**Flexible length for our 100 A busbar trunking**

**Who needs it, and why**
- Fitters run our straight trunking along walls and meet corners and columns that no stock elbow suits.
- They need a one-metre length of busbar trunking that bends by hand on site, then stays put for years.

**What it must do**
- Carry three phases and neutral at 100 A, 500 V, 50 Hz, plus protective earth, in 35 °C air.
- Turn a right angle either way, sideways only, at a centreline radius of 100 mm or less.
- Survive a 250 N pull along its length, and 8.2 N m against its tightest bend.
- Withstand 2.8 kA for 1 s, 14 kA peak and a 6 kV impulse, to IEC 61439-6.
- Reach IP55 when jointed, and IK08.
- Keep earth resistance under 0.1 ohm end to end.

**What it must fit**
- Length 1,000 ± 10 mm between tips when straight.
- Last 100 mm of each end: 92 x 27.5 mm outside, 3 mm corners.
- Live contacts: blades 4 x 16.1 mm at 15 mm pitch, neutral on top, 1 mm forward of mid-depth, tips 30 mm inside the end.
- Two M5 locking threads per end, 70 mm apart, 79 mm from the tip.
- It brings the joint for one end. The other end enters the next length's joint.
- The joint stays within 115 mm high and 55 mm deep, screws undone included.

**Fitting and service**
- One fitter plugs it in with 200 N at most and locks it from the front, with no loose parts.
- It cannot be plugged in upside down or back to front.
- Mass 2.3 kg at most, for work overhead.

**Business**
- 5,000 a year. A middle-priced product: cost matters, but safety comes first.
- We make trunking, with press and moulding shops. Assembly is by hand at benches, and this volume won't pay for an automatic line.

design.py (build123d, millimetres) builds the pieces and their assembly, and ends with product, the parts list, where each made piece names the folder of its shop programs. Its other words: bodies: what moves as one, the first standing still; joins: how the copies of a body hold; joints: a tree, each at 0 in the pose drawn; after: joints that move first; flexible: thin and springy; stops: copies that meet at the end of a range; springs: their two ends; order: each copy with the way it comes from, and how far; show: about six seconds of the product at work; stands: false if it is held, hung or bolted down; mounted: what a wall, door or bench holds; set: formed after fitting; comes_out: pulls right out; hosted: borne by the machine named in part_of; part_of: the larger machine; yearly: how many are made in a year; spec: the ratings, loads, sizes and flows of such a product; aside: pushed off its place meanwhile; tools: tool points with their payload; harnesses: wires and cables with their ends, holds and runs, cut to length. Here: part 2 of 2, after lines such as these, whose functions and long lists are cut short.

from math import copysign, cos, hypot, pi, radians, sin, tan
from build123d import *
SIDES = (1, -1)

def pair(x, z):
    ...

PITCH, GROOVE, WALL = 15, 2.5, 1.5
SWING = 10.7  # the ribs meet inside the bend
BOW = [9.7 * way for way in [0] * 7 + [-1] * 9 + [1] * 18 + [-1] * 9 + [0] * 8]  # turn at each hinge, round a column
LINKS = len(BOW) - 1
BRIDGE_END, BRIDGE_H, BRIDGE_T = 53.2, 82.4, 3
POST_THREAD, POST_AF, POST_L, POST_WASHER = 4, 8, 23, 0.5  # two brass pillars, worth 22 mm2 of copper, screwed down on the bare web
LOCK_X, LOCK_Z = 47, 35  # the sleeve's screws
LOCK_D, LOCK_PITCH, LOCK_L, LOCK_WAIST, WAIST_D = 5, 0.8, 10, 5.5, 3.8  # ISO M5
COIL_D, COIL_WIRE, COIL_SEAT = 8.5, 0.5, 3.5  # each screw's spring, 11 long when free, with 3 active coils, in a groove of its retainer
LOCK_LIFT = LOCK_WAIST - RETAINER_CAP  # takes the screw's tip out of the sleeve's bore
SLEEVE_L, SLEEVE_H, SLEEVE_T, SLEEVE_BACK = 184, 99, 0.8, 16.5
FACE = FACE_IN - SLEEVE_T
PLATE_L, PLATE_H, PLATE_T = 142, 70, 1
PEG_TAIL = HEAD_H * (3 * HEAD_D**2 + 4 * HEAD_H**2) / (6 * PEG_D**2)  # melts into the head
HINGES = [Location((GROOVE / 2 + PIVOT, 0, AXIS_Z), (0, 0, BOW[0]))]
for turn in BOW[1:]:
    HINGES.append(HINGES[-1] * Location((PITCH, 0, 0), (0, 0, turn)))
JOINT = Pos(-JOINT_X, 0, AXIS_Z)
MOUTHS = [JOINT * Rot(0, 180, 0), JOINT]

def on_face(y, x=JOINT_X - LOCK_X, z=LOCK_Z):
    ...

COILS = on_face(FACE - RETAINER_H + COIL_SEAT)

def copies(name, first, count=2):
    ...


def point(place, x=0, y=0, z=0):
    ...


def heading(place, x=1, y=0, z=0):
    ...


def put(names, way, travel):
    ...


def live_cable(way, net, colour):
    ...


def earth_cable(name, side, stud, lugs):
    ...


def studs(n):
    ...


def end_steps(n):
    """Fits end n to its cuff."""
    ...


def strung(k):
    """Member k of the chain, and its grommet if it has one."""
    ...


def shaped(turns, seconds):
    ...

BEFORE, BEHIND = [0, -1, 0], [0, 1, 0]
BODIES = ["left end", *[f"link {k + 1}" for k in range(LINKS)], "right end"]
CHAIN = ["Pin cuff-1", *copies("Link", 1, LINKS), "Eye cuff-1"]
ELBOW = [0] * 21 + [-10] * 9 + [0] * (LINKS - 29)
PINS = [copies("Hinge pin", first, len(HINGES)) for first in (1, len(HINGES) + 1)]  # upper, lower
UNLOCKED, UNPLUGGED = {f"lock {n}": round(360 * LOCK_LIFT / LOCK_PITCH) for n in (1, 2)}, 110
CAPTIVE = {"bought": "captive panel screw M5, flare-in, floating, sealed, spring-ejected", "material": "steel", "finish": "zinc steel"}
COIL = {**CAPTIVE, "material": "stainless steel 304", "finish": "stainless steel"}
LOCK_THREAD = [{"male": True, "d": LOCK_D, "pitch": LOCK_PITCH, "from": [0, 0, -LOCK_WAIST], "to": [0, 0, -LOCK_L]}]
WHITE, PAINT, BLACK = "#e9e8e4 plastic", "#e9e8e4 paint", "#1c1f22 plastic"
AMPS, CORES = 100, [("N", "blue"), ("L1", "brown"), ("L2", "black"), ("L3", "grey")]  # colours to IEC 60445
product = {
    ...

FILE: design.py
    "pieces": {
        "Link": {"folder": "link", "material": "PA6-GF30 V0", "finish": WHITE},
        "Hinge pin": {"folder": "hinge_pin", "material": "PA6-GF30 V0", "finish": WHITE},
        "Pin cuff": {"folder": "pin_cuff", "material": "PA6-GF30 V0", "finish": WHITE},
        "Eye cuff": {"folder": "eye_cuff", "material": "PA6-GF30 V0", "finish": WHITE},
        "Channel": {"folder": "channel", "material": "galvanised steel DX51D", "finish": PAINT},
        "Gland": {"folder": "gland", "material": "rubber EPDM", "finish": "black rubber"},
        "Comb grommet": {"folder": "comb_grommet", "material": "rubber EPDM", "finish": "black rubber"},
        "Terminal base": {"folder": "terminal_base", "material": "PA6-GF30 V0", "finish": BLACK},
        "Terminal block": {"folder": "terminal_block", "material": "PA6-GF30 V0", "finish": BLACK},
        "Terminal": {"folder": "terminal", "material": "brass C260", "finish": "brass"},  # its contact faces and its bore are silvered
        "Earth bridge": {"folder": "earth_bridge", "material": "steel DC01", "finish": "zinc steel", "threads": [
            {"male": False, "d": LOCK_D, "pitch": LOCK_PITCH, "from": [x, y, BRIDGE_T], "to": [x, y, 0]} for x, y in pair(LOCK_X, LOCK_Z)]},
        "Sleeve": {"folder": "sleeve", "material": "galvanised steel DX51D", "finish": PAINT},
        "End frame": {"folder": "end_frame", "material": "PA6-GF30 V0", "finish": WHITE},
        "Sleeve seal": {"folder": "sleeve_seal", "material": "foam", "finish": "#d8d8d4 rubber"},  # closed-cell EPDM sponge
        "Face plate": {"folder": "face_plate", "material": "galvanised steel DX51D", "finish": PAINT},
        "Joint block": {"folder": "joint_block", "material": "PA6-GF30 V0", "finish": BLACK, "set": True},
        "Joint lid": {"folder": "joint_lid", "material": "PA6-GF30 V0", "finish": BLACK},
        "Jaw": {"folder": "jaw", "material": "copper ETP", "finish": "silver"},
        "Jaw spring": {"folder": "jaw_spring", "material": "stainless spring steel 301", "finish": "stainless steel", "flexible": True},
        "Earth spring": {"folder": "earth_spring", "material": "phosphor bronze", "finish": "tin", "flexible": True},
        "Rivet": {"bought": "blind rivet ISO 15977 3.2 x 8", "material": "aluminium", "finish": PAINT, "set": True},
        "Pillar stud": {"bought": "STUD M4x10"},
        "Pillar washer": {"bought": "toothed lock washer DIN 6798 A 4.3", "material": "spring steel", "finish": "zinc steel"},
        "Pillar": {"bought": "hexagon spacer nut M4 x 23, 8 across flats, tinned brass", "material": "brass", "finish": "tin",
                   "threads": [{"male": False, "d": POST_THREAD, "pitch": 0.7, "from": [0, 0, POST_L], "to": [0, 0, 0]}]},
        "Bridge screw": {"bought": "ISO10642 M4x10", "finish": "zinc steel"},  # with a locking patch
        "Earth stud": {"bought": "STUD M5x10"},
        "Coding stud": {"bought": "STUD M5x20"},
        "Earth lug": {"bought": "crimp cable lug DIN 46235 5-10", "material": "copper", "finish": "tin"},
        "Toothed washer": {"bought": "toothed lock washer DIN 6798 A 5.3", "material": "spring steel", "finish": "zinc steel"},
        "Earth nut": {"bought": "ISO4032 M5"},
        "Peg ring": {"bought": "ORING 4x1.5", "material": "rubber EPDM"},
        "Screw retainer": CAPTIVE,
        "Sleeve screw": {**CAPTIVE, "threads": LOCK_THREAD},
        "Captive screw": {**CAPTIVE, "threads": LOCK_THREAD, "hosted": True},  # for the next length's earth bridge
        "Sleeve screw spring": COIL,
        "Captive screw spring": COIL,
    },
    "bodies": {
        "left end": ["Channel-1"],
        "sleeve": ["Sleeve-1", "Face plate-1", "Joint block-1", "Joint lid-1", *copies("End frame", 1), *copies("Sleeve seal", 1),
                   *copies("Jaw", 1, 8), *copies("Jaw spring", 1, 8), *copies("Earth spring", 1), *copies("Peg ring", 1, 4),
                   *copies("Screw retainer", 1, 4), *copies("Captive screw", 1), *copies("Sleeve screw spring", 1), *copies("Captive screw spring", 1)],
        **{f"screw {n}": [f"Sleeve screw-{n}"] for n in (1, 2)},
        **{BODIES[k]: [*strung(k), *[row[k - 1] for row in PINS]] for k in range(1, LINKS + 1)},
        "right end": [CHAIN[-1], *[row[-1] for row in PINS], "Channel-2", "Gland-2", "Terminal base-2", "Terminal block-2", "Earth bridge-2",
                      *copies("Terminal", 5, 4), *copies("Rivet", 5, 4), *studs(2),
                      *[c for name in ("Pillar washer", "Pillar", "Bridge screw", "Earth lug", "Toothed washer", "Earth nut") for c in copies(name, 3)]],
    },
    "joins": [
        *[[c, f"Channel-{n}", "press"] for n in (1, 2) for c in studs(n)],  # self-clinching, with flush heads for 1 mm sheet
        *[[c, "Sleeve-1", "crimp"] for c in copies("Screw retainer", 1, 4)],  # flared flush in the hole
        *[[c, "Sleeve-1", "snap"] for c in copies("End frame", 1)],
        *[[f"Sleeve seal-{n}", f"End frame-{n}", "glue"] for n in (1, 2)],
        ["Joint block-1", "Face plate-1", "stake"],  # the sleeve's face is clamped between them
        ["Joint lid-1", "Joint block-1", "weld"],  # ultrasonic, on the block's melt ridges
        *[[c, rib, "weld"] for row in PINS for c, rib in zip(row, CHAIN[1:])],  # ultrasonic scarf joint, both pins of a hinge at once
        *[[c, cuff_copy, "stake"] for k, cuff_copy in ((1, CHAIN[0]), (5, CHAIN[-1])) for c in copies("Rivet", k, 4)],  # set by their mandrels
    ],
    "joints": [
        # The set of the copper and the neighbouring lengths keep the shape that the fitter gives it.
        *[{"name": f"bend {k + 1}", "type": "hinge", "on": BODIES[k], "moves": BODIES[k + 1], "at": point(hinge), "axis": [0, 0, 1],
           "range": [-SWING - BOW[k], SWING - BOW[k]]} for k, hinge in enumerate(HINGES)],
        {"name": "unplug", "type": "slide", "on": "left end", "moves": "sleeve", "at": point(JOINT), "axis": [-1, 0, 0],
         "range": [0, UNPLUGGED], "comes_out": True, "after": UNLOCKED},
        *[{"name": lock, "type": "screw", "on": "sleeve", "moves": f"screw {n}", "at": point(place), "axis": BEFORE, "pitch": LOCK_PITCH,
           "range": [0, UNLOCKED[lock]]} for n, (lock, place) in enumerate(zip(UNLOCKED, on_face(FACE)), 1)],
    ],
    "stops": [
        *[{"joint": f"bend {k + 1}", "at": side * SWING - turn, "between": CHAIN[k:k + 2]} for k, turn in enumerate(BOW) for side in SIDES],
        {"joint": "unplug", "at": 0, "between": ["Joint block-1", "Terminal block-1"]},
        *[{"joint": lock, "at": turn, "between": [f"Sleeve screw-{n}", f"Screw retainer-{n}"]} for n, (lock, turn) in enumerate(UNLOCKED.items(), 1)],
    ],
    "springs": [{"copy": f"Sleeve screw spring-{n}", "from": ["sleeve", point(place)], "to": [f"screw {n}", point(place, z=COIL_SEAT)]}
                for n, place in enumerate(COILS[:2], 1)],
    "harnesses": [  # lengths end at the barrels' mouths; 19 of bare strands go on into each blade, 10 into each lug
        *[live_cable(way, *core) for way, core in enumerate(CORES, 1)],
        earth_cable("PE upper", 1, "Coding stud", (2, 3)),
        earth_cable("PE lower", -1, "Earth stud", (1, 4)),
    ],
    "order": [
        {"put": ["Sleeve-1"]},
        *[put([f"Screw retainer-{n + skip}", f"{screw}-{n}", f"{screw} spring-{n}"], BEFORE, 15)
          for screw, skip in (("Sleeve screw", 0), ("Captive screw", 2)) for n in (1, 2)],
        {"group": "joint block", "steps": [
            {"put": ["Joint block-1"]},
            *[put(copies(name, k), BEHIND, 25) for k in (1, 3, 5, 7) for name in ("Jaw spring", "Jaw")],
            put(copies("Earth spring", 1), BEHIND, 25),
            put(["Joint lid-1"], BEHIND, 10),
            put(copies("Peg ring", 1, 4), BEFORE, 10)]},
        {"put": ["@joint block"], "path": [[0, SLEEVE_T + PLATE_T + PEG_TAIL + 0.1, 0], [-SLEEVE_L, 0, 0]]},
        put(["Face plate-1"], BEFORE, 10),
        *[step for n, mouth in enumerate(MOUTHS, 1) for step in (
            {"group": f"frame {n}", "steps": [{"put": [f"End frame-{n}"]}, put([f"Sleeve seal-{n}"], heading(mouth, -1), 20)]},
            put([f"@frame {n}"], heading(mouth), 20))],
        {"group": "length", "steps": [
            {"put": CHAIN[:1]},
            *end_steps(1),
            # Links and grommets are strung over the six bare ends, with a lubricant that dries off, and pinned in a jig.
            *[put([copy], heading(hinge), PITCH) for k, hinge in enumerate(HINGES, 1) for copy in strung(k)],
            *[put(row, [0, 0, side], 10) for row, side in zip(PINS, SIDES)],
            *end_steps(2)]},
        {**put(["@length"], [1, 0, 0], UNPLUGGED), "aside": dict.fromkeys(copies("Sleeve screw", 1), [0, -LOCK_LIFT, 0])},
    ],
    "show": [shaped([0] * len(BOW), 1.2), shaped(ELBOW, 1.3), shaped(BOW, 1.5),
             {"move": UNLOCKED, "seconds": 0.5}, {"move": {"unplug": UNPLUGGED}, "seconds": 0.8},
             {"move": {"unplug": 0}, "seconds": 0.8}, {"move": dict.fromkeys(UNLOCKED, 0), "seconds": 0.5}],
    "stands": False,
    "mounted": ["Channel-1", "Channel-2"],  # the neighbouring lengths hold them through the sleeves
    "spec": {
        "volts": 500, "amps": AMPS, "hz": 50, "ka": 2.8, "bil_kv": 6, "watts_lost": 34, "cooling": "AN",
        "ip": 55,  # once jointed
        "grams": 3380,
        "mates": [["Channel-2", "trunking end 92 x 27.5"], ["End frame-1", "trunking sleeve 92 x 27.5"], ["Earth bridge-2", "M5"]],
        "loads": [{"on": "Channel-2", "newtons": 250, "way": [1, 0, 0]},  # a fitter's pull; it draws the band straight before it builds up
                  {"joint": "bend 25", "newton_metres": 8.2}],
        "swap": {"pull": [-1, 0, 0], "grip": "Sleeve-1", "release": "screws", "live": False, "tools": True},
    },
}
